To: Design
Subject: Six-axis motion platform, kick-off

Our dealers keep asking for a Stewart-type motion platform to go under racing and flight simulator cockpits. The buyers are serious home drivers and small training firms. They will pay a premium price, but they notice every knock and whine, and dealers must be able to service it. We plan 200 a year.

**Load and motion**
- It carries 250 kg of cockpit and driver, with their centre of gravity up to 1 m above the floor.
- Travel from centre, one axis at a time: ±65 mm surge and sway, ±50 mm heave, ±7° roll and pitch, ±8° yaw.
- At full payload it gives 0.5 g vertically and 0.3 g horizontally, in bursts of a few seconds, through sessions of an hour.
- Reversals must not be felt as play, and there must be no gear noise.

**Size and surroundings**
- Lowered, it is no more than 600 mm high. At rest it stands within 1.1 m square.
- It weighs 130 kg at most.
- It is used indoors, on a 230 V, 16 A single-phase socket, and draws up to 3,000 W.
- The host computer connects by USB.
- Cockpits arrive with M8 screws and hardware for 8 mm T-slots. Their hole patterns differ and we can't predict them.

**Safety**
- There is an emergency stop that the user can place within reach.
- At a stop or a power cut the loaded platform must not drop, and must stay put while the driver climbs off.
- Standing loose, it must not be able to tip itself over. Customers who want to can bolt it down with M10 floor anchors.

**Making it**
We are a machining and sheet-metal shop. There is money for one simple forming tool, no more. Our tumbler takes nothing longer than 300 mm, so larger parts need their edges finished another way.

The designer's answer:

**Weight on air, motion on motors**

I start from the moving load. The payload is 250 kg and I allow 20 kg for the frame under it, so 270 kg, or 2,650 N, has to be held up and shaken for an hour.

Six axes need six legs. Screw actuators would give the stroke, but they bring rolling noise and a nut that wears. Geared cranks would let me use small motors, but tooth play comes through at each reversal. Cranks straight on the motors' rotors have neither fault. Their price is torque.

With the geometry below, the frame rises 69 mm per radian of crank at mid heave. The bare weight would then take 2,650 / 6 × 0.0694 = 31 N m from each motor all the time, and a closed motor of the size that fits here gives about 12 N m for good. So the motors must not carry the weight.

Three air cylinders carry it. A 50 mm bore has 1,963 mm², so three hold 2,650 N at 4.5 bar, and 1,178 N each at 6 bar leaves a reserve. Steel springs would suit one driver only, while air is trimmed to whoever sits down. A cylinder alone holds 0.15 l at mid stroke, and its pressure would fall by over 2 bar in 50 mm of rise. Two 0.55 l tanks on each cut that to 0.4 bar, which costs a crank about 2 N m at most.

**Cranks and rods**

The crank radius is 47.5 mm and the rods are 260 mm from ball to ball. The cranks reach their dead centres at about ±60 mm of heave. With the same balls and rods, a 40 mm crank would stop at +51 and −49 mm, which leaves nothing for the 50 mm asked.

For 0.5 g of heave, 270 kg and the rotors need about 16 N m a crank. I choose a 40 N m peak, because horizontal cues also have to hold a payload that stands high over the frame. At mid travel the rod passes 47 mm from the shaft, so 40 N m makes 850 N in the rod. Nearer dead centre the same torque makes more (1.8 kN at −50 mm), so the drive software has to taper the current there. I size the structure for 850 N.

The rods are 22 mm aluminium tube, which leaves 5 mm of wall around M12 threads. The rod ends are a long-necked type with 32° of tilt.

**A motor that takes a side pull**

I buy the wound stator, 110.6 mm across and 50 mm long, and build the rest around it: a steel drum with 30 magnets outside it and a 0.7 mm gap. At 40 N m the gap carries about 42 kPa of shear, which is fair for ten seconds. That takes 50 A of the drive channel's 56 A. At 53.3 V the motor runs up to 720 rpm.

The shaft stands still and is hollow. Phase leads, encoder cable and thermistor lead leave through its 16 mm bore, so no cable bends at a driven joint.

The rod pulls 148 mm out from the clamp. That is 126 N m on a 29.95 mm shaft with a 16 mm bore, or 52 MPa. Even three times that, for the notch at keyseat and clamp edge, is 156 MPa, and quenched and tempered 42CrMo4 stands about 350 in reversed bending. The outer bearing, a 6205, sees 850 × 135.5 / 75 = 1.5 kN, and a 6006 takes the other end. Both outer rings turn under load in aluminium that grows when warm, so tolerance rings grip them.

**A base with an open middle**

Two motors share each 10 mm deck, clamped in split blocks. Posts 50 mm long join the decks to a 10 mm base plate. The capacitors stand in the middle and the air springs at the sides, so the plate is cut away just where it is loaded. I put a 20 × 40 mm bar under each side. Six post screws draw deck, plate and bar into one beam that carries the rod forces across to the spring brackets.

Three feet at the corners, 385 mm out, would put the tipping line 193 mm from the centre, and the loaded machine would lift a foot at about 0.26 g. Three outriggers with two feet each move that line out to 437 mm. At 382 mm, a sideways cue at the end of travel would lift a foot at 0.29 g while the frame drops at 0.5 g, and 0.3 g is asked. At 437 mm it takes (270 × 0.5 × 0.361 + 88 × 0.437) / 261 = 0.33 g. Each outrigger is a 15 mm plate, broad at its root. With half the loaded machine on one foot it sees about 91 MPa and gives by about 3 mm. The six feet have hollow studs for M10 anchors.

**A top that takes any cockpit**

A welded frame would fix one hole pattern. I use three 600 mm lengths of 40 mm profile with 8 mm slots, tied by two 10 mm aluminium rings and three milled corner blocks. Stainless sheets over the corners carry rows of 8.5 mm holes, with M8 threads in the block wherever one lies beneath.

**Stopping**

The power supply stands in a separate box, with about 1 m of free cable. From there a stop button would hardly reach a driver's hand, so the button has a small case of its own on a 3.3 m lead from the base. The case sits on a plate with two 8.5 mm holes, which M8 screws hold to the cockpit's slots. Pressing the button cuts the drives through a two-channel relay and shorts the windings. Spring-applied locks then grip the cylinder rods, and three at 1,400 N hold 4,200 N against 2,650 N. Three 0.47 F capacitors take braking energy: ½ × 1.41 × (63² − 53.3²) = 800 J.

**Making and assembling**

At 200 a year, plates are laser-cut and drilled, bars sawn, and motor parts turned. The long plates get their edges broken on the router or the mill. The one forming tool goes to the cover's arm, which is needed three times per machine; the cover itself is printed.

The motors are built first, with the shaft pressed into the rotor by its tip so that no bearing ball carries the force. Electrical units go on the tray, the base plate comes down over it, and the motor decks stand on their posts. Cables and cover follow, then springs and rods, then the propped top frame on nine ball screws, and last the supply box and the stop button. For service, once the cover is off, each cover arm lifts off whole with its power switch, and a motor comes out once its rod, its leads and its clamp cap are off.

**Against the memo**

- Payload: met by the springs at 4.5 of 6 bar.
- Travel: met. Surge reaches 75 mm, sway 71.9, heave 58.7, roll 8.7°, pitch 8.0° and yaw 9.8°, one at a time.
- Acceleration: 0.5 g in heave is met: it takes 16 N m a crank at mid travel and, by my estimate, under 30 of the 40 N m in the worst pose. Horizontally I estimate 0.46 g, to be tested. Both must be checked again under the current cap that tipping calls for.
- Hour-long sessions: to be tested. The 12 N m lasting torque is an estimate.
- Play and noise: there are no gears. Play in the rod ends and the noise of the compressor and of the supply box's fans are to be tested.
- Height: met, 499 mm lowered, or 507 over the screw heads.
- Footprint: met by the platform itself, 1.08 m at its widest, over the outer feet. The supply box stands apart, outside the 1.1 m square, and I still have to ask whether it may.
- Mass: met so far, on an estimate of 114 kg. That leaves 16 kg for the crank brakes, to be weighed with them.
- Mains: the 16 A socket is enough, at 13 A plus losses. The supply can give 3,000 W at its output, so to draw no more than that at the plug the software must hold it a little lower. It must also share the peaks, since six motors at full peak together would want more.
- USB, M8 and T-slot fixings, M10 anchors: met, by a USB socket in the base connector, 8 mm slots and 8.5 mm holes in the top, and 11 mm bores through the outer feet.
- Stop within reach: met. Outside the base, 2.8 m of the button's lead is free. The climb from the floor to a driver's hand takes about 1 m, the way along the cockpit up to 1 m more, and a loop that lets the frame move 0.3 m, so 2.3 m in all. Its place on the cockpit is to be tested from the seat.
- No drop at a stop: met by the locks. Staying put: missed in part. Height, roll and pitch are locked, but surge, sway and yaw are only damped, so from far out the frame creeps further out and sinks by about a centimetre, until the cranks' dead centres stop it within about 100 mm of the middle. Parking it at its lowest keeps it centred. Every second crank needs a spring-applied brake to hold those three motions; its torque has to be worked out, enough to hold the frame but not to lift a foot when it grips on the move, and it takes room and mass at the motor.
- Tipping: missed until the drives are capped. At full load a foot lifts at about 0.6 g from the centre and 0.52 g from the end of travel, above the 0.46 g I estimate for the drives. But under a fixed cap the rods would push twice as hard near dead centre, so the drive boards themselves must cap the current by crank angle, short of lifting a foot. That cap has to be worked out for heave and sideways cues together, and for light cockpits too, which hold the feet down less. Until then the platform needs its anchors.
- Dealer service: motors, drive boards and cover arms come off whole. Reaching the compressor and valves under the base plate is to be tested.
- Cost: not costed.

The model that follows doesn't have the current cap or the crank brakes yet. Both hold up its release.

design.py (build123d, millimetres) builds the pieces and their assembly, and ends with product, the parts list, where each made piece names the folder of its shop programs. Its other words: bodies: what moves as one, the first standing still; joins: how the copies of a body hold; joints: a tree, each at 0 in the pose drawn; holds_by: the pair that keeps a setting, or hand, or load; flexible: thin and springy; loops: pins that close a linkage; cables: drawn only; order: each copy with the way it comes from, and how far; show: about six seconds of the product at work; beside: lies by the product; carries: the load of its use; yearly: how many are made in a year; spec: the ratings, loads, sizes and flows of such a product; drives: what moves each axis; tools: tool points with their payload; tolerances: datums, sizes and fits that matter, by piece. Part 1 of 4:

FILE: design.py
"""Six-axis direct-drive motion platform: six cranks, six push rods and three air springs under a triangular frame."""

import math
from collections import namedtuple
from functools import cache

from build123d import *


# ---------------------------------------------------------------- Axes
# A side's frame has x (called n) square to a side of the base and y (called u) along it. The top frame's corners lie over the sides.
SIDES = (0, 120, 240)
BOTH = (-1, 1)
NEUTRAL_TOP = 558  # top of the frame at mid heave; 500 when lowered
AXIS_Z, MOTOR_U = 298, 209  # motor shafts
CRANK, ROD = 47.5, 260  # crank radius, and push rod from ball to ball
LOWER_N = 398  # lower balls
UPPER_N, UPPER_U, UPPER_DROP = 415, 55, 54.5  # upper balls, under the top face
PIVOT_N, PIVOT_Z = 380, 108  # lower eyes of the air cylinders
CRANK_SWING = (-85, 100)  # from neutral; the platform's full travel takes -71 to 87, and the legs clear at any angle
FRONT = 120  # the corner that surge points to
SURGE, HEAVE = 76, -1

# ---------------------------------------------------------------- Top frame, z = 0 at its top face
RAIL, RAIL_LENGTH, RAIL_IN = 40, 600, 240  # profile 40 x 40 with slot 8
RAIL_OUT, RAIL_MID, RAIL_END = RAIL_IN + RAIL, RAIL_IN + RAIL / 2, RAIL_LENGTH / 2
SLOT, SLOT_LIP, SLOT_WIDE, SLOT_DEEP, RAIL_CORE = 8, 4.5, 20, 12.3, 6.8
RAIL_BOLTS = (-120, -80, -40, 40, 80, 120)
RING_T, RING_BAND, RING_FREE, RING_R = 10, 50, 227, 20  # RING_FREE: outer edge of the sides between the rails
RING_RAIL_N, RING_RAIL_U = 220, (-100, -60, 60, 100)
RING_FREE_N, RING_FREE_U = 202, (-60, 60)
BAR_W, BAR_H, BAR_LENGTH = 30, RAIL - 2 * RING_T, 300
RING_SPACER_D = 16
SHEET, BEND_R = 3, 3
BEND = SHEET + BEND_R  # outer radius of a bend
LIP, SPARE = 15, 8.5  # depth of a stiffening lip; holes for the cockpit
STRIP_LENGTH, STRIP_W = 352, 38
CORNER_IN, CORNER_SEAM, CORNER_OUT, CORNER_TONGUE_R = 345, 399, 452, 13  # web and plate are butt-welded along the seam; a round tongue locates them
CORNER_SPARES, WEB_SPARES = ((405.5, 0), (440.5, 0), (441, 50)), ((366, 0), (359, 18.5), (378.5, 16), (366, 43))  # and their mirror images
CORNER_SCREW = (257, 320)  # n and u on a rail, like the next
BRACE_N = 219
BRACE_SCREW, BRACE_SLOT = (BRACE_N, 183), (BRACE_N, 245)
BRACE_IN, BRACE_OUT, BRACE_ARM_N, BRACE_ARM_U, BRACE_LIP = 302, 343, 203, 166, 66
BRACE_SPARES = ((322.5, 0), (325, 20))
BRACE_BLOCK, BRACE_BLOCK_LENGTH = 30, 86
BRACE_BLOCK_U = (BRACE_SCREW[1] + BRACE_SLOT[1]) / 2
ANGLE_FROM, ANGLE_TO, ANGLE_W, ANGLE_HOLE_N = 178, 352, 35, 300
ANGLE_SPARES, ANGLE_SLOT = (203.5, 280, 295, 318.5, 336), 246
ANGLE_NUTS, ANGLE_SCREW = (200, 260), (332, -28)  # u of the slot nuts; u and z of the screw in the corner block
BLOCK_IN, BLOCK_OUT, BLOCK_LOW, BLOCK_CHEEK_LOW = 385, 451, -35, -67  # corner block
BLOCK_SEAT_U, BLOCK_NOTCH_N, BLOCK_NOTCH_R = 365, 246.5, 6.5  # notches for the heads of the rail screws

# ---------------------------------------------------------------- Base
PLATE = 10
DECK_TOP, POST_H, POST_D = 270, 50, 22
BASE_TOP = DECK_TOP - PLATE - POST_H
BASE_SIDE, BASE_TIP = 252, 424
DECK_ARM_N, DECK_ARM_U, DECK_BAR = 208, 75, (195, 272)
DECK_WINDOW, DECK_SLOT = 305, (212, 258, 74)
POST_N, POST_U = 230, (91, 135, 283, 332)
SHELF_IN, SHELF_OUT, SHELF_ROOT, SHELF_END = 238, 322, 85, 58
SHELF_BAY = (180, 72)  # the opening behind a shelf
SHELF_GUSSET = (20, 40)  # inside and outside the neck between shelf and base
BASE_WINDOW = (205, 320)  # along a corner's axis
CHEEK_T, CHEEK_SCREW_N, CHEEK_FOOT_N = 15, 299, (262, 378)
SHELF_SPARE = (283, 60)
TIE_T, TIE_H, TIE_LENGTH, TIE_SCREW_Z = 20, 40, 596, (169, 191)  # a beam under each row of posts; it carries the rods' pull past the bay to the cheeks
CHEEK_IN, TIE_POST_U, TIE_THREAD = POST_N + TIE_T / 2, POST_U[:-1], 22
FOOT_D, FOOT_H, LEG_D, LEG_R = 75, 50, 30, 385
TRAY_T, TRAY_ARM, TRAY_REACH, TRAY_BAY = 6, 58, 402, (205, 156)
TRAY_TOP, TRAY_CHEEK_HOLE = FOOT_H + TRAY_T, 11  # wide holes, so that the tray doesn't pull the cheeks out of line
OUTRIGGER_T, OUTRIGGER_BAY, OUTRIGGER_END_R = 15, (300, 35), 22
ANCHOR_AT, ANCHOR_D, ANCHOR_STUD, ANCHOR_BORE = (450, 245), 60, 20, 11  # feet with hollow studs for M10 floor anchors, open to above
ANCHOR_H = FOOT_H - OUTRIGGER_T
CLAMP_FACE, CLAMP_T, CLAMP_LENGTH, CLAMP_GAP = 250, 40, 114, 0.5
CLAMP_H = AXIS_Z - DECK_TOP - CLAMP_GAP / 2
CLAMP_BOLTS = tuple((x, y) for x in (-10, 10) for y in (-25, 25))
CLAMP_DOWELS, DOWEL_D, DOWEL_TIGHT, DOWEL_LENGTH = (-44, 44), 6, 5.98, 30  # pressed into the saddle, and into the tie
DOWEL_SEATS = ((DOWEL_D, "ream"), (6.3, "plain"))  # in deck and base plate one dowel locates; the other has room for the scatter of their pitch
CLAMP_SPARE_D, CLAMP_SPARE_Z = 4, 10  # small holes in the inner face, this far from the split

# ---------------------------------------------------------------- Motor, z along the shaft from the clamp's outer face
SHAFT_D, SHAFT_BORE, SHAFT_FROM, SHAFT_TO = 30, 16, -42, 97
COLLAR_D, COLLAR_FROM, COLLAR_TO, LEAD_HOLE, LEAD_Z = 37, 19, 36, 13, 28.5
KEY_W, KEY_H, KEY_LENGTH, KEY_SINK, KEY_ROOF = 8, 7, 32, 4, 18.3  # DIN 6885
HUB_D, HUB_LENGTH, HUB_FLANGE_D, HUB_FLANGE_T, HUB_ROOM_D = 70, 40, 76, 3, 66
HUB_BORE, HUB_SEAT = SHAFT_D - 0.07, HUB_D - 0.06  # shrunk on at 180 C, the hub stays tight in a warm motor; its seat swells by that, and keeps room for the stator's bond
HUB_PIN_D, HUB_PIN_LENGTH, HUB_PIN_PROUD = 4, 20, 1.7  # it clocks the stator by a notch in its bore
KEY_Z = (-CLAMP_T / 2, COLLAR_TO + HUB_LENGTH / 2)
INNER_BEARING, OUTER_BEARING = (30, 55, 13), (25, 52, 15)  # 6006 and 6205, sealed, with C3 clearance
INNER_Z, OUTER_Z = COLLAR_FROM - INNER_BEARING[2], 80
TAIL_D, TAIL_TO = SHAFT_D - 0.05, INNER_Z - 0.5  # the clamped tail is relieved, so the 6006 slides over it and its keyseat; a ground cone leads from there onto the tight seat
END_SEAT, BELL_SEAT, SEAT_LAND = INNER_BEARING[1], OUTER_BEARING[1], 2.5  # two H7 lands centre each outer ring
SEAT_STRIP, SEAT_WAVE, SEAT_WAVE_R, SEAT_WAVES, SEAT_PINCH = 0.4, 1.2, 2.5, 24, 0.1  # a tolerance ring between the lands grips it; its waves follow the aluminium, which grows 0.03 more by 70 C
JOURNAL_D, JOURNAL_BAND = OUTER_BEARING[0] - 0.01, [-0.01, 0.003]  # g6: the 6205 slides on it
CIRCLIP_GROOVE, CIRCLIP_WIDE, CIRCLIP_T = 58, 2.15, 2  # DIN 472, 55
WAVE_OD, WAVE_ID, WAVE_T, WAVE_H = 31.6, 26.4, 0.4, 1.6
SHAFT_SHOULDER = OUTER_Z - WAVE_H
TEETH, POLES, STATOR_D, STACK, STACK_Z, END_TURN = 27, 30, 110.6, 50, 31, 4
STACK_TO = STACK_Z + STACK  # stator and magnets stop on shoulders here
YOKE_D, TOOTH_W, SHOE_T, SLOT_MOUTH, COIL_GAP = 80, 6, 2, 2.8, 0.9  # the teeth carry 1.55 T without current and 1.7 T at the peak torque
LINK_W, LINK_H = 3, 3  # the ring of links from coil to coil
LINK_Z = STACK_Z - END_TURN + LINK_H / 2
DRUM_D, DRUM_BORE, DRUM_NECK, DRUM_FROM, DRUM_TO = 132, 118, 116, 24, 90
DRUM_SCREWS, DRUM_SCREW_Z = (60, 180, 300), (29, 85)  # radial balancing screws
MAGNET_T, MAGNET_GAP = 3, 0.1  # they lie edge to edge, and so space themselves
SPIGOT_H, RIM_CIRCLE, RIM_SCREWS, RIM_SEAT_W, RIM_SEAT_Z = 2, 62.5, 6, 8, 94
END_T, END_HUB_D, END_LIP_D, END_ROOM_D, END_FROM, END_TO = 6, 96, 47, 111, 3, 26.5
END_INSIDE = STACK_Z - END_TURN - 3.5  # room for the end turns
BELL_T, BELL_HUB_D, BELL_ROOM_D, BELL_FLOOR, BELL_BOSS_D, BELL_TOP = 9, 62, 44, 102, 54, 105
BELL_FACE, BELL_HUB_Z, BELL_BEVEL = DRUM_TO + BELL_T, OUTER_Z - 1, (6, 3)  # the push rod leans over the bevel
CRANK_PLATE_X, CRANK_PLATE_W, CRANK_PLATE_T = (25, 61), 50, 12
CRANK_POINTS = tuple((x, y) for x in (35, 49) for y in (-18, 18))
CRANK_FACE = BELL_FACE + CRANK_PLATE_T
PIN_FOOT_D, PIN_FOOT_T, PIN_NOSE_D, PIN_BORE, PIN_SEAT, PIN_SEAT_DEEP = 24, 4, 15.5, 10.5, 16, 2
PIN_SCREW, PIN_POCKET_D, PIN_POCKET = 70, 12, 6  # the screw's tip stands free in the bell
ENCODER_D, ENCODER_T, ENCODER_SCREW = 24.5, 1, 10  # the outer bearing passes over it
SENSE_D, SENSE_T, SENSE_Z = 6, 2.5, 100.5  # the encoder's magnet
PHASE_LEAD, ENCODER_LEAD, SENSOR_LEAD = 4.2, 3, 2  # 6 mm2 in PTFE, six cores, and two to the winding's thermistor
PHASE_WAYS, ENCODER_WAY, SENSOR_WAY = ((-4.8, 0), (0, -2.5), (4.8, 0)), (2, 4.8), (-2.2, 4.8)  # in the shaft's tail
LEAD_IN, FIT = 0.5, 0.03  # chamfer of shafts and bores; play of a spigot

# ---------------------------------------------------------------- Rods and air springs, z from the lower ball
BALL_D, BALL_BORE, BALL_NECK, BALL_HALF = 24, 10, 13, 17
EYE_D, EYE_W, EYE_REACH, EYE_SEAT, JAM_H = 32, 10, 54, 34, 6  # EYE_SEAT: from the ball to the face that the stud goes into
SPACER_D, SPACER_BORE, SPACER_H, SPACER_FLANGE_D, SPACER_FLANGE_T = 22, 10.5, 22, 28, 4
SPACER_SEAT, SPACER_SPIGOT = 16, 10  # bonded into one cheek
BUSH_D, BUSH_LENGTH = SPACER_SEAT - 0.1, SPACER_H + CHEEK_T + 2  # it slides in the other cheek, and stands proud of it
TWIST_WASHER_H, TWIST_WASHER_CROWN = BALL_HALF - EYE_W / 2 + 0.1, 1  # drawn into the eye; it is 13.5 high when free
WASHER_T = 2  # ISO 7089 M10
PIVOT_WASHER_D, PIVOT_WASHER_T = 28, 4  # DIN 6340 M10: under the pivot bolt's nut it spans the spacer's seat
CHEEK_U = BALL_HALF + SPACER_H + CHEEK_T / 2
ROD_D, ROD_BORE, ROD_THREAD = 22, 10.2, 24
BORE, STROKE, PISTON_T, PISTON_ROD, BARREL_D, BARREL_TO, CAP_T, SHUT = 50, 140, 20, 16, 56, 282, 38, 320  # SHUT: between the eyes, drawn in; free cranks take 323 to 457
PORT_X, PORT_Z, PORT_D, PORT_PITCH, PORT_DEEP, HOSE_D = -26, 62, 13.16, 1.337, 9, 8  # G1/4
LOCK_SEAM, LOCK_PORT_R, LOCK_PORT_ANGLE, LOCK_PORT_Z = 236, 27, 135, 255  # the rod lock in the cylinder's head, and its port M5
PILOT_D, PILOT_THREAD, PILOT_BODY, PILOT_H, PILOT_REACH, PILOT_GRIP = 4, 4, 10.5, 12, 18.5, 15  # the tube that releases it, and its elbow
TANK_D, TANK_LENGTH, TANK_X, TANK_Y, TANK_Z, TANK_SEAM = 63, 200, 53, 33.5, 52, 18
SADDLE_H, SADDLE_Z, BAND_T, BAND_W = 20, (90, 195), 0.6, 12

# ---------------------------------------------------------------- Electrics; the cover's frame has x along a long arm
COVER_TURN, COVER_T, COVER_LONG, COVER_SHORT, COVER_HALF = 100, 5, 112, 113, 37
COVER_WINDOW, COVER_SKIRT, COVER_WALL, COVER_POST_R, COVER_CLIP_R = 57, 12, 2.4, 61, 100
ARM_OUTLINE = ((COVER_LONG + 1, -COVER_HALF), (146, -39), (208, -15), (190, 32), (152, COVER_HALF), (COVER_LONG + 1, COVER_HALF))
ARM_DRAFT, ARM_CORNER = 3, 4
ARM_FLOOR_T, ARM_PILLARS = 5, ((104, -24), (209, 12))  # on ears beside the hood
SWITCH_AT, SWITCH_TURN, SWITCH_SIZE, SWITCH_SCREW = (155, 0), 8, (56, 36, 24), 14
CAN_D, CAN_H, CAN_R, CAN_PITCH, CAN_STUD = 90, 220, 68, 32, 6  # capacitors
BANK_T, BANK_HALF, BANK_SCREW_R, BANK_NUT_ROOM = 5, 42, 122, 40  # the plate that insulates them
CAN_Z = TRAY_TOP + BANK_T
CAN_WASHER = (13, 37, 3)  # ISO 7093 M12, so that the nut doesn't sink into that plate
BUS_T, BUS_W, CAN_FUSE_D, CAN_FUSE_H = 3, 18, 22, 16
MINUS_Z = CAN_Z + CAN_H + CAN_STUD
PLUS_Z = MINUS_Z + CAN_FUSE_H
LUG_AIMS = (60, 85)  # plus and minus, from the capacitor's radius
SHROUD_R, SHROUD_T, SHROUD_H, SHROUD_WAYS = 102, 2, 34, ((-2, 12, 32), (-18, 24, 16))  # ways for the leads: along a side, width, height
PILLAR_D, PILLAR_H, CONTROL_STANDOFF, BOARD_T, CONTROL_D = 14, 261, 20, 1.6, 142
PILLAR_TOP = TRAY_TOP + PILLAR_H
CONTROL_Z = PILLAR_TOP + SHROUD_T + CONTROL_STANDOFF
COVER_TOP = CONTROL_Z + BOARD_T + CONTROL_STANDOFF + COVER_T
ARM_H = COVER_TOP - PILLAR_TOP - ARM_FLOOR_T
DRIVE_R, DRIVE_SIZE, DRIVE_STANDOFF = 230, (140, 84), 6
DRIVE_HOLES = (*((x, y) for x in (-65, 65) for y in (-29, 36)), (0, 36))
PHASE_X, PHASE_Y, PHASE_H = (13, 31, 49), 36.5, 4  # screw terminals of a drive board, mirrored for its two channels
DRIVE_INLET, XT60_PITCH, XT60_H = (-50, -33.5), 7.2, 16
ENCODER_PLUG, SENSOR_PLUG, DRIVE_CAN = (42, -8), (53, -8), (46, -33)
CONTROL_PLUG_R, DISPLAY_AT, PROCESSORS_AT = 62, (-6, -11), ((20, 0), (-27, -4))
CONTROL_PLUGS = {"can": (19, 139, 259), "switch": (342, 102, 222), "power": (48,), "stop": (74,), "air": (180,), "radar": (288, 312)}  # angles on the controller
PAD_SIZE, PAD_Y = (112, 18, 7), 14  # thermal pad under the transistors, squeezed by 1 mm
UNIT_FOOT, UNIT_EDGE = 5, 6  # the units on the tray have flanges, screwed down from above
COMPRESSOR_R, COMPRESSOR_FOOT, COMPRESSOR_SCREWS = 190, 16, tuple((x, y) for x in (-38, 38) for y in (-55, 55))
MANIFOLD_R, MANIFOLD_PITCH, MANIFOLD_H, MANIFOLD_SCREWS = 200, 16, 42, ((0, -94), (0, 94))
CONVERTER_R, CONVERTER_SCREWS = 155, ((14, -44), (-14, 44))
INLET_R, INLET_SCREWS = 215, ((0, -24), (0, 24))
FUSE_AT, FUSE_SIZE, FUSE_STUD, FUSE_SCREWS = (205, 68), (54, 32, 26), 18, ((0, -22), (0, 22))
BLEED_AT, BLEED_SCREWS = (160, -100), ((-17.5, -18.5), (17.5, 18.5))
DISCHARGE_AT, DISCHARGE_SIZE, DISCHARGE_SCREWS = (212, -64), (28, 30, 34), ((0, -21), (0, 21))
SAFETY_AT, SAFETY_SIZE, SAFETY_SCREWS = (185, 30), (76, 96, 45), ((0, -54), (0, 54))
STARTER_AT, STARTER_SIZE, STARTER_SCREWS = (172, 10), (50, 70, 30), ((0, -41), (0, 41))
RADAR_R, RADAR_SCREWS, RADAR_CORNERS, RADAR_CLIPS = 413, (-12, 12), (60, 180), ((178, 24), (335, 24))
BOX_AT, BOX_TURN, BOX_SIZE, BOX_T, BOX_FOOT, BOX_FLANGE = (831, 716), -65, (400, 150, 76), 2, 6, 24
BOX_SCREW_X, BOX_SCREW_Z, SOCKET_AT = (-150, 150), 14, (120, 40)
STOP_AT, STOP_CASE, STOP_SCREWS = (540, -500), (68, 68, 54), ((0, -40), (0, 40))
STOP_PLATE, STOP_FIXINGS = (124, 92, 10), ((-50, 0), (50, 0))  # M8 screws hold the plate to the cockpit's slots
SUPPLY_SIZE, SUPPLY_X, SUPPLY_SCREWS = (280, 106, 41), -48, tuple((x, y) for x in (-120, 120) for y in (-40, 40))
MAINS_AT, BOX_GLAND_Y, BOX_GLAND_Z = (30, 58), -52, 40
PAN_EARTH, LID_EARTH = (-30, 57), (-120, -50)  # flush studs
FAN_AT, FAN_SIZE, FAN_DEEP, FAN_BORE, FAN_HUB = (36, 39), 60, 25, 57, 31  # in the near end
FAN_SCREWS, FAN_GRILLE = tuple((x, y) for x in (-25, 25) for y in (-25, 25)), ((-18, 38), (-9, 50), (0, 54), (9, 50), (18, 38))
BOX_VENTS = tuple(range(-54, 55, 12))  # slots in the far end

# ---------------------------------------------------------------- Holes and fasteners
PITCH = {2: 0.4, 3: 0.5, 4: 0.7, 5: 0.8, 6: 1, 8: 1.25, 10: 1.5, 12: 1.75, 20: 2.5}
TAP_DRILL = {2: 1.6, 3: 2.5, 4: 3.3, 5: 4.2, 6: 5, 8: 6.8, 10: 8.5, 12: 10.2}
CLEAR = {2: 2.4, 3: 3.4, 4: 4.5, 5: 5.5, 6: 6.6, 8: 9, 10: 11, 12: 13.5, 20: 21}
HEAD = {2: (3.8, 1.5), 3: (5.5, 2.5), 4: (7, 3), 5: (8.5, 4), 6: (10, 5), 8: (13, 6), 10: (16, 8)}  # across, key
NUT = {4: 7, 10: 16, 12: 18, 20: 30}
SUNK_HEAD = 17.92  # ISO 10642 M8
EDGE_BREAK, SMALL_HOLE = 0.3, 16  # on cut pieces that are too large to tumble; holes under this size lie under screws and nuts
UP, DOWN = (0, 0, 1), (0, 0, -1)
FROM_FLOOR = (Align.CENTER, Align.CENTER, Align.MIN)
FROM_TOP = (Align.CENTER, Align.CENTER, Align.MAX)

# A drilled hole. kind: plain, tap or ream; a blind one ends in the drill's point; sink: diameter of a countersink.
Drilled = namedtuple("Drilled", "at along d depth kind blind sink", defaults=("plain", False, 0))


def spare_depth(d):
    """How far the tap drill goes on under a blind thread."""
    return math.ceil(2.5 * PITCH[d])


def drill(holes):
    for hole in holes:
        with Locations(Plane(hole.at, z_dir=hole.along)):
            Cylinder(hole.d / 2, hole.depth, align=FROM_FLOOR, mode=Mode.SUBTRACT)
            if hole.sink:
                Cone(hole.sink / 2, hole.d / 2, (hole.sink - hole.d) / 2, align=FROM_FLOOR, mode=Mode.SUBTRACT)
            if hole.blind:
                d, depth = (TAP_DRILL[hole.d], hole.depth + spare_depth(hole.d)) if hole.kind == "tap" else (hole.d, hole.depth)
                Cylinder(d / 2, depth, align=FROM_FLOOR, mode=Mode.SUBTRACT)
                with Locations((0, 0, depth)):
                    Cone(d / 2, 0, 0.3 * d, align=FROM_FLOOR, mode=Mode.SUBTRACT)


def turn(point, angle):
    c, s = math.cos(math.radians(angle)), math.sin(math.radians(angle))
    return (point[0] * c - point[1] * s, point[0] * s + point[1] * c)


def thrice(points, start=0):
    return [turn(p, start + a) for a in SIDES for p in points]


def mirrored(points):
    """An outline from its half on +y, or holes with their mirror images."""
    return [*points, *((x, -y, *radius) for x, y, *radius in reversed(points) if abs(y) > 1e-6)]


def beside(n, u):
    """In a corner's frame, the point n out and u along on the side that flanks it at +y."""
    return turn((n, -u), 60)


def meets(n, x):
    """Where that flanking line, n out, crosses x."""
    return (x, (n - x / 2) / math.sin(math.radians(60)))


def outline(points):
    """A face through the points; a third number rounds that corner."""
    with BuildSketch() as sketch:
        with BuildLine():
            Polyline([p[:2] for p in points], close=True)
        make_face()
        for x, y, *radius in points:
            if radius:
                fillet(sketch.vertices().sort_by_distance((x, y, 0))[0], radius[0])
    face = sketch.face()
    return face if face.normal_at().Z > 0 else -face


def rounded(points, radius):
    return [(*p, radius) for p in points]


def spun(profile):
    """Revolves (radius, z) points about z."""
    revolve(Plane.XZ * outline(profile), Axis.Z)


def sleeve(bore, outside, start, end, edge=LEAD_IN):
    """The profile of a plain ring with its four edges chamfered."""
    a, b = bore / 2, outside / 2
    return [(a, start + edge), (a + edge, start), (b - edge, start), (b, start + edge), (b, end - edge), (b - edge, end), (a + edge, end), (a, end - edge)]


def rims(face):
    """The outline, windows and large holes of a face."""
    return [wire for wire in face.wires() if wire.length > math.pi * SMALL_HOLE]


def break_edges(sheet, thick):
    """Chamfers the cut edges of a plate or a folded sheet, on both its skins."""
    skins = [face for face in sheet.faces() if 2 * face.area > 1.2 * thick * sum(wire.length for wire in face.wires())]
    edges = [edge for skin in skins for rim in rims(skin) for edge in rim.edges()]
    chamfer([edge for edge in edges if edges.count(edge) == 1], EDGE_BREAK)


# A flange folded down from the edge start-end of a sheet whose top is z = 0, with the sheet on the left of that edge.
# leg: its outline as (along the edge, depth under the top); holes: (along, depth, diameter), or (along, depth, width, height).
Flange = namedtuple("Flange", "start end leg holes", defaults=((),))


def plain_flange(start, end, depth, holes=(), t=SHEET):
    length = math.dist(start, end)
    return Flange(start, end, [(0, 2 * t), (0, depth), (length, depth), (length, 2 * t)], holes)


def leg_face(flange):
    with BuildSketch() as leg:
        add(outline(flange.leg))
        for along, depth, *size in flange.holes:
            with Locations((along, depth)):
                if len(size) == 1:
                    Circle(size[0] / 2, mode=Mode.SUBTRACT)
                else:
                    RectangleRounded(*size, 1.5, mode=Mode.SUBTRACT)
    return leg.face()


def fold(flanges, t=SHEET):
    """Adds each bend, with an inner radius of one thickness, and its leg."""
    for flange in flanges:
        start, end = Vector(flange.start), Vector(flange.end)
        along = (end - start).normalized()
        out = along.cross(Vector(UP))
        edge = Face(Wire.make_polygon([start, end, end - Vector(0, 0, t), start - Vector(0, 0, t)]))
        revolve(edge, Axis(start - Vector(0, 0, 2 * t), along), 90)
        extrude(Plane(start + out * 2 * t, x_dir=along, z_dir=out * -1) * leg_face(flange), t, dir=out * -1)


# ================================================================ Top frame
def rail_section():
    """Outline and hollows of the 40 x 40 profile."""
    half, floor = RAIL / 2, RAIL / 2 - SLOT_DEEP
    under, knee = half - SLOT_LIP, floor + SLOT_WIDE / 2 - SLOT / 2
    groove = [(half - 1.5, -half), (half - 0.4, 0.4 - half), (half, 1.5 - half), (half, -SLOT / 2 - 0.5), (half - 0.5, -SLOT / 2), (under, -SLOT / 2), (under, -SLOT_WIDE / 2), (knee, -SLOT_WIDE / 2), (floor, -SLOT / 2)]
    side = [*groove, *((x, -y) for x, y in reversed(groove[3:]))]
    hollow = [(12.3, 12.3), (17.5, 12.3), (17.5, 17.5), (12.3, 17.5)]
    return [turn(p, a) for a in (0, 90, 180, 270) for p in side], [[turn(p, a) for p in hollow] for a in (0, 90, 180, 270)]


RAIL_HOLES = [*(Drilled((RAIL / 2, u, 0), (-1, 0, 0), CLEAR[8], RAIL) for u in RAIL_BOLTS), *(Drilled((0, s * RAIL_END, 0), (0, -s, 0), 8, 28, "tap") for s in BOTH)]


@cache
def make_rail():
    skin, hollows = rail_section()
    with BuildPart() as rail:
        with BuildSketch(Plane.XZ):
            add(outline(skin))
            add([outline(h) for h in hollows], mode=Mode.SUBTRACT)
            Circle(RAIL_CORE / 2, mode=Mode.SUBTRACT)
        extrude(amount=RAIL_END, both=True)
        drill(RAIL_HOLES)
    return rail.part


def ring_face():
    with BuildSketch() as ring:
        add(outline(rounded(thrice(mirrored([meets(RAIL_IN, RING_FREE)])[::-1]), RING_R)))
        add(outline(rounded(thrice(mirrored([meets(RAIL_IN - RING_BAND, RING_FREE - RING_BAND)])[::-1]), RING_R)), mode=Mode.SUBTRACT)
    return ring.face()


RING_POSTS = thrice([(RING_FREE_N, u) for u in RING_FREE_U])
RING_SCREWS = thrice([(RING_RAIL_N, u) for u in RING_RAIL_U], 60) + RING_POSTS
RING_MIDDLES = thrice([(RING_RAIL_N, 0)], 60) + thrice([(RING_FREE_N, 0)])
UPPER_RING_HOLES = [Drilled((*p, RING_T), DOWN, CLEAR[8], RING_T, sink=SUNK_HEAD) for p in RING_SCREWS + RING_MIDDLES]
LOWER_RING_HOLES = [Drilled((*p, RING_T), DOWN, 8, RING_T, "tap") for p in RING_SCREWS + RING_MIDDLES]


@cache
def make_upper_ring():
    with BuildPart() as ring:
        extrude(ring_face(), RING_T)
        break_edges(ring, RING_T)
        drill(UPPER_RING_HOLES)
    return ring.part


@cache
def make_lower_ring():
    with BuildPart() as ring:
        extrude(ring_face(), RING_T)
        break_edges(ring, RING_T)
        drill(LOWER_RING_HOLES)
    return ring.part


BAR_X = RAIL_IN - BAR_W / 2
BAR_HOLES = [*(Drilled((RING_RAIL_N - BAR_X, u, BAR_H / 2), DOWN, CLEAR[8], BAR_H) for u in (0, *RING_RAIL_U)), *(Drilled((BAR_W / 2, u, 0), (-1, 0, 0), 8, 20, "tap", True) for u in RAIL_BOLTS)]


@cache
def make_ring_bar():
    with BuildPart() as bar:
        Box(BAR_W, BAR_LENGTH, BAR_H)
        drill(BAR_HOLES)
    return bar.part


RING_SPACER = sleeve(CLEAR[8], RING_SPACER_D, 0, BAR_H)


@cache
def make_ring_spacer():
    with BuildPart() as spacer:
        spun(RING_SPACER)
    return spacer.part


def strip_face():
    with BuildSketch() as strip:
        RectangleRounded(STRIP_LENGTH, STRIP_W, 2)
        with Locations([(u, 0) for u in RAIL_BOLTS]):
            Circle(CLEAR[8] / 2, mode=Mode.SUBTRACT)
    return strip.face()


@cache
def make_rail_strip():
    with BuildPart() as strip:
        extrude(strip_face(), SHEET)
        break_edges(strip, SHEET)
    return strip.part


def flipped(flange):
    """The same flange on the other side of the x axis."""
    length = math.dist(flange.start, flange.end)
    return Flange((flange.end[0], -flange.end[1]), (flange.start[0], -flange.start[1]), [(length - a, d) for a, d in reversed(flange.leg)], [(length - a, *rest) for a, *rest in flange.holes])


LIP_N, TAB_N, TAB_U, TAB_H = RAIL_IN - BEND, (RAIL_IN + 2, RAIL_OUT - 2), RAIL_END + BEND, RAIL - 2
LIP_U, LIP_RELIEF, WEB_N = (273, 300), 3, RAIL_IN - 2  # the lip stops short of the corner block
WEB_LIP = plain_flange(beside(LIP_N, LIP_U[1]), beside(LIP_N, LIP_U[0]), LIP)
CORNER_TAB = plain_flange(beside(TAB_N[1], TAB_U), beside(TAB_N[0], TAB_U), TAB_H, [(TAB_N[1] - RAIL_MID, RAIL / 2, CLEAR[8])])
CORNER_FLANGES, WEB_FLANGES = [CORNER_TAB, flipped(CORNER_TAB)], [WEB_LIP, flipped(WEB_LIP)]


def corner_face():
    with BuildSketch() as plate:
        add(outline(mirrored([meets(TAB_N[1], CORNER_OUT), CORNER_TAB.start, CORNER_TAB.end, meets(TAB_N[0], CORNER_SEAM)])))
        with Locations(CORNER_SPARES[0]):
            Circle(CORNER_TONGUE_R)
        with Locations(mirrored(CORNER_SPARES)):
            Circle(SPARE / 2, mode=Mode.SUBTRACT)
        with Locations(mirrored([beside(*CORNER_SCREW)])):
            Circle(CLEAR[8] / 2, mode=Mode.SUBTRACT)
    return plate.face()


@cache
def make_corner_plate():
    with BuildPart() as plate:
        extrude(corner_face(), -SHEET)
        fold(CORNER_FLANGES)
    return plate.part


def web_face():
    (start, end), root = LIP_U, LIP_N - LIP_RELIEF
    half = [meets(WEB_N, CORNER_SEAM), beside(WEB_N, end + LIP_RELIEF), beside(root, end + LIP_RELIEF), beside(root, end), WEB_LIP.start,
            WEB_LIP.end, beside(root, start), beside(root, start - LIP_RELIEF), beside(WEB_N, start - LIP_RELIEF), meets(WEB_N, CORNER_IN)]
    with BuildSketch() as web:
        add(outline(mirrored(half)))
        with Locations(CORNER_SPARES[0]):
            Circle(CORNER_TONGUE_R, mode=Mode.SUBTRACT)
        with Locations(mirrored(WEB_SPARES)):
            Circle(SPARE / 2, mode=Mode.SUBTRACT)
    return web.face()


@cache
def make_corner_web():
    with BuildPart() as web:
        extrude(web_face(), -SHEET)
        fold(WEB_FLANGES)
    return web.part


BRACE_FLANGES = [plain_flange((BRACE_OUT - BEND, -BRACE_LIP), (BRACE_OUT - BEND, BRACE_LIP), LIP)]


def brace_face():
    half = [meets(RAIL_IN - 0.5, BRACE_OUT - BEND), beside(RAIL_IN - 0.5, BRACE_ARM_U), beside(BRACE_ARM_N, BRACE_ARM_U), meets(BRACE_ARM_N, BRACE_IN)]
    radii = ((), (2,), (10,), (4,))
    with BuildSketch() as brace:
        add(outline([(*p, *r) for p, r in zip(mirrored(half), radii + radii[::-1])]))
        with Locations(mirrored(BRACE_SPARES)):
            Circle(SPARE / 2, mode=Mode.SUBTRACT)
        with Locations(mirrored([beside(*BRACE_SCREW)])):
            Circle(CLEAR[8] / 2, mode=Mode.SUBTRACT)
        x, y = beside(*BRACE_SLOT)
        for s in BOTH:
            with Locations((x, s * y)):
                SlotOverall(15, SPARE, rotation=-30 * s, mode=Mode.SUBTRACT)
    return brace.face()


@cache
def make_brace():
    with BuildPart() as brace:
        extrude(brace_face(), -SHEET)
        fold(BRACE_FLANGES)
    return brace.part


BRACE_BLOCK_X = RAIL_IN - BRACE_BLOCK / 2
BRACE_BLOCK_HOLES = [*(Drilled((BRACE_N - BRACE_BLOCK_X, s * (BRACE_BLOCK_U - BRACE_SCREW[1]), 0), DOWN, 8, 16, "tap", True) for s in BOTH),
                     Drilled((-BRACE_BLOCK / 2, 0, SHEET - RAIL / 2), (1, 0, 0), CLEAR[8], BRACE_BLOCK)]


@cache
def make_brace_block():
    with BuildPart() as block:
        Box(BRACE_BLOCK, BRACE_BLOCK_LENGTH, BRACE_BLOCK, align=FROM_TOP)
        drill(BRACE_BLOCK_HOLES)
    return block.part


def angle_flanges(side):
    """x runs out from the rail's outer face, y along the rail toward the corner on that side."""
    holes = [*((ANGLE_TO - u, RAIL / 2, CLEAR[8]) for u in ANGLE_NUTS), (ANGLE_TO - ANGLE_SCREW[0], -ANGLE_SCREW[1], CLEAR[8])]
    flange = plain_flange((BEND, ANGLE_TO), (BEND, ANGLE_FROM), RAIL, holes)
    return [flange if side > 0 else flipped(flange)]


def angle_face(side):
    with BuildSketch() as top:
        add(outline([(BEND, side * ANGLE_FROM), (ANGLE_W, side * ANGLE_FROM, 10), (ANGLE_W, side * ANGLE_TO, 10), (BEND, side * ANGLE_TO)]))
        with Locations([(ANGLE_HOLE_N - RAIL_OUT, side * u) for u in ANGLE_SPARES]):
            Circle(SPARE / 2, mode=Mode.SUBTRACT)
        with Locations((ANGLE_HOLE_N - RAIL_OUT, side * ANGLE_SLOT)):
            SlotOverall(15, SPARE, rotation=90, mode=Mode.SUBTRACT)
    return top.face()


@cache
def make_left_angle():
    with BuildPart() as angle:
        extrude(angle_face(1), -SHEET)
        fold(angle_flanges(1))
    return angle.part


@cache
def make_right_angle():
    with BuildPart() as angle:
        add(make_left_angle())
        mirror(about=Plane.XZ, mode=Mode.REPLACE)
    return angle.part


BLOCK_END_U, BLOCK_CHEEK_N, BLOCK_REBATE = RAIL_END + SHEET, UPPER_N + BALL_HALF + WASHER_T, BEND_R + 0.2


def crossing(u, x):
    """Where the line square to the flanking rail, u along it, crosses x."""
    return beside(2 * x - math.sqrt(3) * u, u)


def block_plan(end_u, notch=()):
    return mirrored([*notch, meets(RAIL_OUT, BLOCK_OUT), beside(RAIL_OUT, end_u), crossing(end_u, BLOCK_IN)])


BLOCK_PLAN, BLOCK_TOP_PLAN = block_plan(BLOCK_END_U), block_plan(BLOCK_END_U + BLOCK_REBATE)
BLOCK_NOTCHED_PLAN = block_plan(BLOCK_END_U, [meets(BLOCK_NOTCH_N, BLOCK_OUT), (*beside(BLOCK_NOTCH_N, BLOCK_SEAT_U), BLOCK_NOTCH_R), crossing(BLOCK_SEAT_U, BLOCK_OUT)])
BLOCK_CHEEK_PLAN = mirrored([meets(RAIL_OUT, BLOCK_OUT), meets(RAIL_OUT, BLOCK_CHEEK_N)])


def block_point(n, u, z, side):
    x, y = beside(n, u)
    return (x, side * y, z)


BLOCK_TOP_HOLES = [*(Drilled((*p, -SHEET), DOWN, 8, 11, "tap", True) for p in mirrored([beside(*CORNER_SCREW), CORNER_SPARES[-1]])),  # these stop over the rail screws
                   *(Drilled((*p, -SHEET), DOWN, 8, 16, "tap", True) for p in CORNER_SPARES[:2])]
BLOCK_BALL_HOLES = [Drilled((BLOCK_OUT, u, -UPPER_DROP), (-1, 0, 0), 10, BLOCK_OUT - BLOCK_CHEEK_N, "tap") for u in (-UPPER_U, 0, UPPER_U)]
BLOCK_RAIL_HOLES = [Drilled(block_point(RAIL_MID, BLOCK_SEAT_U, -RAIL / 2, s), block_point(0, -1, 0, s), CLEAR[8], BLOCK_SEAT_U - BLOCK_END_U) for s in BOTH]
BLOCK_SIDE_HOLES = [Drilled(block_point(RAIL_OUT, *ANGLE_SCREW, s), block_point(-1, 0, 0, s), 8, 12, "tap", True) for s in BOTH]


@cache
def make_corner_block():
    with BuildPart() as block:
        extrude(Pos(Z=-SHEET) * outline(BLOCK_NOTCHED_PLAN), BLOCK_LOW + SHEET)
        extrude(Pos(Z=BLOCK_LOW) * outline(BLOCK_CHEEK_PLAN), BLOCK_CHEEK_LOW - BLOCK_LOW)  # the cheek that carries three rod ends
        with BuildSketch(Plane.XY.offset(-SHEET)):  # rebates for the bends of the corner plate's tabs
            add(outline(BLOCK_PLAN))
            add(outline(BLOCK_TOP_PLAN), mode=Mode.SUBTRACT)
        extrude(amount=-BLOCK_REBATE, mode=Mode.SUBTRACT)
        drill(BLOCK_TOP_HOLES + BLOCK_BALL_HOLES + BLOCK_RAIL_HOLES + BLOCK_SIDE_HOLES)
    return block.part


# ================================================================ Base
TIE_POSTS, TIP_POSTS = mirrored([beside(POST_N, u) for u in TIE_POST_U]), mirrored([beside(POST_N, POST_U[-1])])
DECK_POSTS = TIE_POSTS + TIP_POSTS
CLAMP_N = CLAMP_FACE - CLAMP_T / 2
DECK_HOLES = [*(Drilled((*p, PLATE), DOWN, d, PLATE, kind) for y, (d, kind) in zip(CLAMP_DOWELS, DOWEL_SEATS) for p in mirrored([beside(CLAMP_N, MOTOR_U + y)])),
              *(Drilled((*p, PLATE), DOWN, 10, PLATE, "tap") for p in mirrored([beside(CLAMP_N + x, MOTOR_U + y) for x, y in CLAMP_BOLTS])),
              *(Drilled((DRIVE_R + y, x, PLATE), DOWN, 3, PLATE, "tap") for x, y in DRIVE_HOLES)]


def deck_face():
    half = [meets(BASE_SIDE, BASE_TIP), beside(BASE_SIDE, DECK_ARM_U), beside(DECK_ARM_N, DECK_ARM_U), meets(DECK_ARM_N, DECK_BAR[0])]
    start, end, inner = DECK_SLOT
    slot = [(start, inner), (end, inner), meets(DECK_ARM_N - 3, end), meets(DECK_ARM_N - 3, start)]
    with BuildSketch() as deck:
        add(outline(rounded(mirrored(half), 3)))
        add(outline(rounded(mirrored([meets(DECK_ARM_N - 3, DECK_WINDOW), meets(DECK_ARM_N - 3, DECK_BAR[1])]), 5)), mode=Mode.SUBTRACT)
        add([outline([(x, s * y, 4) for x, y in slot]) for s in BOTH], mode=Mode.SUBTRACT)
        with Locations(DECK_POSTS):
            Circle(CLEAR[10] / 2, mode=Mode.SUBTRACT)
    return deck.face()


@cache
def make_motor_deck():
    with BuildPart() as deck:
        extrude(deck_face(), PLATE)
        break_edges(deck, PLATE)
        drill(DECK_HOLES)
    return deck.part


TIE_DOWELS = mirrored([(POST_N, MOTOR_U)])
BASE_HOLES = [*(Drilled((*turn(p, a), PLATE), DOWN, CLEAR[4], PLATE) for a in RADAR_CORNERS for p in (*RADAR_CLIPS, *((RADAR_R, y) for y in RADAR_SCREWS))),
              *(Drilled((*p, PLATE), DOWN, 6, PLATE) for p in thrice(mirrored([SHELF_SPARE]))),
              *(Drilled((*p, PLATE), DOWN, d, PLATE, kind) for dowel, (d, kind) in zip(TIE_DOWELS, DOWEL_SEATS) for p in thrice([dowel]))]


def base_face():
    tip_u = (BASE_TIP - BASE_SIDE / 2) / math.sin(math.radians(60))
    half = [(SHELF_OUT, SHELF_END), (SHELF_OUT - 50, SHELF_ROOT), (BASE_SIDE, SHELF_ROOT + SHELF_GUSSET[1]), (BASE_SIDE, tip_u)]
    bay_n, bay_u = SHELF_BAY
    bay = [(SHELF_IN, bay_u - SHELF_GUSSET[0]), (SHELF_IN - SHELF_GUSSET[0], bay_u), (bay_n, bay_u)]
    window = mirrored([meets(DECK_ARM_N - 10, BASE_WINDOW[1]), meets(DECK_ARM_N - 10, BASE_WINDOW[0])])
    with BuildSketch() as plate:
        add(outline(rounded(thrice([*((x, -y) for x, y in half[::-1]), *half]), 3)))
        add(outline(rounded(thrice([*((x, -y) for x, y in bay[::-1]), *bay]), 5)), mode=Mode.SUBTRACT)
        add([outline(rounded([turn(p, a + 60) for p in window], 8)) for a in SIDES], mode=Mode.SUBTRACT)
        with Locations(thrice([*DECK_POSTS, (LEG_R, 0)], 60)):
            Circle(CLEAR[10] / 2, mode=Mode.SUBTRACT)
        with Locations(thrice(mirrored([(CHEEK_SCREW_N, CHEEK_U)]))):
            Circle(CLEAR[8] / 2, mode=Mode.SUBTRACT)
    return plate.face()


@cache
def make_base_plate():
    with BuildPart() as plate:
        extrude(base_face(), PLATE)
        break_edges(plate, PLATE)
        drill(BASE_HOLES)
    return plate.part


POST = sleeve(CLEAR[10], POST_D, 0, POST_H)
LEG_H = BASE_TOP - PLATE - FOOT_H
LEG = [(0, 0), (LEG_D / 2 - 1, 0), (LEG_D / 2, 1), (LEG_D / 2, LEG_H - 1), (LEG_D / 2 - 1, LEG_H), (0, LEG_H)]
LEG_HOLES = [Drilled((0, 0, 0), UP, 10, 22, "tap", True), Drilled((0, 0, LEG_H), DOWN, 10, 22, "tap", True)]


@cache
def make_post():
    with BuildPart() as post:
        spun(POST)
    return post.part


@cache
def make_leg():
    with BuildPart() as leg:
        spun(LEG)
        drill(LEG_HOLES)
    return leg.part


# The cheek lies flat: x is n, y the height over the floor.
CHEEK_TOP, CHEEK_NOSE = BASE_TOP - PLATE, 18
CHEEK_HOLES = [Drilled((CHEEK_SCREW_N, CHEEK_TOP, CHEEK_T / 2), (0, -1, 0), 8, 18, "tap", True), *(Drilled((n, TRAY_TOP, CHEEK_T / 2), (0, 1, 0), 8, 18, "tap", True) for n in CHEEK_FOOT_N),
               *(Drilled((CHEEK_IN, z, CHEEK_T / 2), (1, 0, 0), 6, 13, "tap", True) for z in TIE_SCREW_Z), Drilled((PIVOT_N, PIVOT_Z, CHEEK_T), DOWN, SPACER_SEAT, CHEEK_T, "ream", sink=SPACER_SEAT + 2 * LEAD_IN)]


def cheek_face():
    with BuildSketch() as cheek:
        add(outline([(CHEEK_IN, TRAY_TOP, 2), (PIVOT_N + CHEEK_NOSE, TRAY_TOP, 2), (PIVOT_N + CHEEK_NOSE, PIVOT_Z + CHEEK_NOSE, CHEEK_NOSE - 2), (330, PIVOT_Z + CHEEK_NOSE, 15), (SHELF_OUT, CHEEK_TOP, 2), (CHEEK_IN, CHEEK_TOP, 2)]))
        add(outline(rounded([(272, 76), (352, 76), (352, 104), (310, 104), (302, 168), (272, 168)], 8)), mode=Mode.SUBTRACT)
    return cheek.face()


@cache
def make_cheek():
    with BuildPart() as cheek:
        extrude(cheek_face(), CHEEK_T)
        drill(CHEEK_HOLES)
    return cheek.part


TIE_HOLES = [*(Drilled((0, s * u, 0), DOWN, 10, TIE_THREAD, "tap", True) for s in BOTH for u in TIE_POST_U), *(Drilled((0, u, 0), DOWN, DOWEL_TIGHT, TIE_H, "ream") for n, u in TIE_DOWELS),
             *(Drilled((-TIE_T / 2, s * CHEEK_U, z - CHEEK_TOP), (1, 0, 0), CLEAR[6], TIE_T) for s in BOTH for z in TIE_SCREW_Z)]

@cache
def make_cheek_tie():
    """z = 0 lies under the base plate. Six post screws draw deck, plate and tie into one beam; both cheeks butt on its outer face, which lines up their bores."""
    with BuildPart() as tie:
        Box(TIE_T, TIE_LENGTH, TIE_H, align=FROM_TOP)
        chamfer(tie.edges().filter_by(Plane.XZ), EDGE_BREAK)  # the sawn ends
        drill(TIE_HOLES)
    return tie.part


def in_bay(corner, at, points):
    return [turn((at[0] + x, at[1] + y), corner) for x, y in points]


PILLARS, CANS = thrice([(COVER_POST_R, 0), *ARM_PILLARS], COVER_TURN), thrice([(CAN_R, 0)], COVER_TURN + 60)
BANK_SCREWS = thrice([(BANK_SCREW_R, 0)], COVER_TURN + 60)
# The units on the tray: the bay's angle, the place in it, and the screws
BAYS = {"Compressor": (180, (COMPRESSOR_R, 0), COMPRESSOR_SCREWS), "Valve manifold": (300, (MANIFOLD_R, 0), MANIFOLD_SCREWS), "Converter": (60, (CONVERTER_R, 0), CONVERTER_SCREWS),
        "Base connector": (60, (INLET_R, 0), INLET_SCREWS), "Fuse holder": (60, FUSE_AT, FUSE_SCREWS), "Bleed resistor": (60, BLEED_AT, BLEED_SCREWS),
        "Discharge relay": (60, DISCHARGE_AT, DISCHARGE_SCREWS), "Safety relay": (120, SAFETY_AT, SAFETY_SCREWS), "Compressor starter": (240, STARTER_AT, STARTER_SCREWS)}
TRAY_HOLES = [Drilled((*p, TRAY_T), DOWN, 5, TRAY_T, "tap") for points in (*(in_bay(*unit) for unit in BAYS.values()), BANK_SCREWS) for p in points]
CHEEK_FEET = mirrored([(n, CHEEK_U) for n in CHEEK_FOOT_N])


def tray_face():
    half = [(TRAY_REACH, TRAY_ARM), (SHELF_IN, TRAY_ARM), TRAY_BAY]
    with BuildSketch() as tray:
        add(outline(rounded(thrice([*((x, -y) for x, y in half[::-1]), *half]), 10)))
        with Locations(thrice([(270, 0)])):
            Circle(22, mode=Mode.SUBTRACT)  # a way down for cables
        for d, points in ((CLEAR[5], PILLARS), (TRAY_CHEEK_HOLE, thrice(CHEEK_FEET)), (BANK_NUT_ROOM, CANS)):
            with Locations(points):
                Circle(d / 2, mode=Mode.SUBTRACT)
    return tray.face()


@cache
def make_tray():
    with BuildPart() as tray:
        extrude(tray_face(), TRAY_T)
        break_edges(tray, TRAY_T)
        drill(TRAY_HOLES)
    return tray.part


OUTRIGGER_HOLES = [Drilled((*p, OUTRIGGER_T), DOWN, CLEAR[8], OUTRIGGER_T) for p in CHEEK_FEET]


def outrigger_face():
    (n, u), (bay_n, bay_u), back = ANCHOR_AT, OUTRIGGER_BAY, CHEEK_FOOT_N[0] - 12
    tip = [(n + x, u + y, OUTRIGGER_END_R - 2) for x, y in (turn((OUTRIGGER_END_R, s * OUTRIGGER_END_R), 55) for s in BOTH)]
    half = [(TRAY_REACH, bay_u, 30), *tip, (back, TRAY_ARM, 5), (back, bay_u, 5), (bay_n, bay_u, 15)]
    with BuildSketch() as outrigger:
        add(outline(mirrored(half)))
        with Locations(mirrored([ANCHOR_AT])):
            Circle(CLEAR[ANCHOR_STUD] / 2, mode=Mode.SUBTRACT)
    return outrigger.face()


@cache
def make_outrigger():  # its feet put the nearest tipping line 437 out
    with BuildPart() as outrigger:
        extrude(outrigger_face(), OUTRIGGER_T)
        break_edges(outrigger, OUTRIGGER_T)
        drill(OUTRIGGER_HOLES)
    return outrigger.part


CLAMP_HOLES = [*(Drilled((x, y, CLAMP_H), DOWN, CLEAR[10], CLAMP_H) for x, y in CLAMP_BOLTS), *(Drilled((0, y, CLAMP_H), DOWN, DOWEL_TIGHT, CLAMP_H, "ream") for y in CLAMP_DOWELS)]
CLAMP_AXIS = CLAMP_H + CLAMP_GAP / 2
CLAMP_SPARES = [Drilled((-CLAMP_T / 2, y, CLAMP_AXIS - CLAMP_SPARE_Z), (1, 0, 0), CLAMP_SPARE_D, 10, blind=True) for y in CLAMP_DOWELS]


@cache
def make_clamp_half():
    """Saddle and cap are alike: the shaft lies along x, just over the split face."""
    with BuildPart() as half:
        Box(CLAMP_T, CLAMP_LENGTH, CLAMP_H, align=FROM_FLOOR)
        with Locations((0, 0, CLAMP_AXIS)):
            Cylinder(TAIL_D / 2, CLAMP_T, rotation=(0, 90, 0), mode=Mode.SUBTRACT)
            Box(CLAMP_T, KEY_W, KEY_ROOF, align=FROM_TOP, mode=Mode.SUBTRACT)
        drill(CLAMP_HOLES + CLAMP_SPARES)
    return half.part


# ================================================================ Motor
def shaft_profile():
    r, tail, collar, tip, bore, c = SHAFT_D / 2, TAIL_D / 2, COLLAR_D / 2, JOURNAL_D / 2, SHAFT_BORE / 2, LEAD_IN
    return [(bore, SHAFT_FROM + 1), (bore + 1, SHAFT_FROM), (tail - 1, SHAFT_FROM), (tail, SHAFT_FROM + 1), (tail, TAIL_TO), (r, INNER_Z),
            (r, COLLAR_FROM), (collar - c, COLLAR_FROM), (collar, COLLAR_FROM + c), (collar, COLLAR_TO - c), (collar - c, COLLAR_TO),
            (r, COLLAR_TO), (r, SHAFT_SHOULDER - 0.3), (r - 0.3, SHAFT_SHOULDER), (tip, SHAFT_SHOULDER), (tip, SHAFT_TO - c), (tip - c, SHAFT_TO), (bore, SHAFT_TO)]


SHAFT_HOLES = [Drilled((0, -COLLAR_D / 2, LEAD_Z), (0, 1, 0), LEAD_HOLE, COLLAR_D / 2 - 2), *(Drilled((s * ENCODER_SCREW, 0, SHAFT_TO), DOWN, 2, 5, "tap", True) for s in BOTH)]


@cache
def make_shaft():
    with BuildPart() as shaft:
        spun(shaft_profile())
        with BuildSketch(Plane.YZ.offset(SHAFT_D / 2 - KEY_SINK)):
            with Locations([(0, z) for z in KEY_Z]):
                SlotOverall(KEY_LENGTH, KEY_W, rotation=90)
        extrude(amount=KEY_SINK, mode=Mode.SUBTRACT)
        drill(SHAFT_HOLES)
    return shaft.part


HUB_TO = COLLAR_TO + HUB_LENGTH
HUB_HOLES = [Drilled((-HUB_D / 2, 0, KEY_Z[1]), (1, 0, 0), HUB_PIN_D - 0.02, (HUB_D - SHAFT_D) / 2 + 1, "ream")]
SHAFT_SLEEVE = sleeve(SHAFT_D + 0.1, 38, 0, INNER_Z)


def hub_profile():
    bore, seat, flange, room, end, c = HUB_BORE / 2, HUB_SEAT / 2, HUB_FLANGE_D / 2, HUB_ROOM_D / 2, STACK_TO + HUB_FLANGE_T, LEAD_IN
    return [(bore, COLLAR_TO + 1), (bore + 1, COLLAR_TO), (seat - 1, COLLAR_TO), (seat, COLLAR_TO + 1), (seat, STACK_TO), (flange - c, STACK_TO), (flange, STACK_TO + c), (flange, end - c), (flange - c, end),
            (room, end), (room, HUB_TO), (bore + 1, HUB_TO), (bore, HUB_TO - 1)]


@cache
def make_stator_hub():
    with BuildPart() as hub:
        spun(hub_profile())
        with Locations((0, 0, COLLAR_TO)):
            Box(KEY_ROOF, KEY_W, HUB_LENGTH, align=(Align.MIN, Align.CENTER, Align.MIN), mode=Mode.SUBTRACT)
        drill(HUB_HOLES)
    return hub.part


@cache
def make_shaft_sleeve():
    with BuildPart() as ring:
        spun(SHAFT_SLEEVE)
    return ring.part


RIM_ANGLES = [30 + 360 * k / RIM_SCREWS for k in range(RIM_SCREWS)]
RIM_POINTS = [turn((RIM_CIRCLE, 0), a) for a in RIM_ANGLES]
DRUM_HOLES = [Drilled((*p, z), way, 4, 11.5, "tap", True) for z, way in ((DRUM_FROM, UP), (DRUM_TO, DOWN)) for p in RIM_POINTS]
DRUM_SIDE_HOLES = [Drilled((*turn((DRUM_D / 2, 0), a), z), (*turn((-1, 0), a), 0), 4, (DRUM_D - DRUM_NECK) / 2 + 0.1, "tap") for z in DRUM_SCREW_Z for a in DRUM_SCREWS]


def drum_profile():
    bore, neck, outside, c = DRUM_BORE / 2, DRUM_NECK / 2, DRUM_D / 2, LEAD_IN
    return [(bore, DRUM_FROM + c), (bore + c, DRUM_FROM), (outside - c, DRUM_FROM), (outside, DRUM_FROM + c), (outside, DRUM_TO - c), (outside - c, DRUM_TO), (neck + c, DRUM_TO), (neck, DRUM_TO - c), (neck, STACK_TO), (bore, STACK_TO)]


@cache
def make_rotor_drum():
    with BuildPart() as drum:
        spun(drum_profile())
        drill(DRUM_HOLES + DRUM_SIDE_HOLES)
    return drum.part


# The groove for a tolerance ring, in the middle of a bearing's seat.
Groove = namedtuple("Groove", "d start wide")
END_GROOVE, BELL_GROOVE = (Groove(outside + 2 * SEAT_WAVE, z + SEAT_LAND - 0.1, width - 2 * SEAT_LAND + 0.2) for (bore, outside, width), z in ((INNER_BEARING, INNER_Z), (OUTER_BEARING, OUTER_Z)))


def recess(groove):
    with Locations((0, 0, groove.start)):
        Cylinder(groove.d / 2, groove.wide, align=FROM_FLOOR, mode=Mode.SUBTRACT)


END_FACE = DRUM_FROM - END_T
END_PLATE_HOLES = [Drilled((*p, END_FACE), UP, CLEAR[4], END_T) for p in RIM_POINTS]


def end_plate_profile():
    lip, seat, groove, hub, rim, spigot, room, c = END_LIP_D / 2, END_SEAT / 2, CIRCLIP_GROOVE / 2, END_HUB_D / 2, DRUM_D / 2, (DRUM_BORE - FIT) / 2, END_ROOM_D / 2, LEAD_IN
    return [(lip, END_FROM), (hub - 1, END_FROM), (hub, END_FROM + 1), (hub, END_FACE), (rim - c, END_FACE), (rim, END_FACE + c), (rim, DRUM_FROM - c), (rim - c, DRUM_FROM),
            (spigot, DRUM_FROM), (spigot, END_TO - c), (spigot - c, END_TO), (room, END_TO), (room, END_INSIDE), (seat + c, END_INSIDE), (seat, END_INSIDE - c),
            (seat, COLLAR_FROM + CIRCLIP_WIDE), (groove, COLLAR_FROM + CIRCLIP_WIDE), (groove, COLLAR_FROM), (seat, COLLAR_FROM), (seat, INNER_Z), (lip, INNER_Z)]


@cache
def make_end_plate():
    with BuildPart() as plate:
        spun(end_plate_profile())
        recess(END_GROOVE)
        drill(END_PLATE_HOLES)
    return plate.part


BELL_SHOULDER = OUTER_Z + OUTER_BEARING[2]
BELL_HOLES = [*(Drilled((*p, RIM_SEAT_Z), DOWN, CLEAR[4], RIM_SEAT_Z - DRUM_TO) for p in RIM_POINTS), *(Drilled((*p, BELL_FACE), DOWN, 6, BELL_T + SPIGOT_H, "tap") for p in CRANK_POINTS)]


def bell_profile():
    boss, seat, hub, rim, spigot, c, inside = BELL_BOSS_D / 2, BELL_SEAT / 2, BELL_HUB_D / 2, DRUM_D / 2, (DRUM_NECK - FIT) / 2, LEAD_IN, DRUM_TO - SPIGOT_H
    return [(0, BELL_TOP), (boss - 1, BELL_TOP), (boss, BELL_TOP - 1), (boss, BELL_FACE), (rim - BELL_BEVEL[0], BELL_FACE), (rim, BELL_FACE - BELL_BEVEL[1]), (rim, DRUM_TO + c), (rim - c, DRUM_TO),
            (spigot, DRUM_TO), (spigot, inside + c), (spigot - c, inside), (hub + 2, inside), (hub, inside - 2), (hub, BELL_HUB_Z + c), (hub - c, BELL_HUB_Z), (seat + c, BELL_HUB_Z), (seat, BELL_HUB_Z + c),
            (seat, BELL_SHOULDER), (BELL_ROOM_D / 2, BELL_SHOULDER), (BELL_ROOM_D / 2, BELL_FLOOR), (SENSE_D / 2 + 0.05, BELL_FLOOR), (SENSE_D / 2 + 0.05, SENSE_Z + SENSE_T), (0, SENSE_Z + SENSE_T)]


@cache
def make_bell():
    with BuildPart() as bell:
        spun(bell_profile())
        recess(BELL_GROOVE)
        with BuildSketch(Plane.XY.offset(RIM_SEAT_Z)):  # the rim screws are sunk, out of the push rod's way
            with PolarLocations(RIM_CIRCLE + RIM_SEAT_W / 2, RIM_SCREWS, RIM_ANGLES[0]):
                SlotCenterToCenter(RIM_SEAT_W, RIM_SEAT_W)
        extrude(amount=BELL_FACE - RIM_SEAT_Z, mode=Mode.SUBTRACT)
        with Locations((CRANK, 0, BELL_FACE)):
            Cylinder(PIN_POCKET_D / 2, PIN_POCKET, align=FROM_TOP, mode=Mode.SUBTRACT)
        drill(BELL_HOLES)
    return bell.part
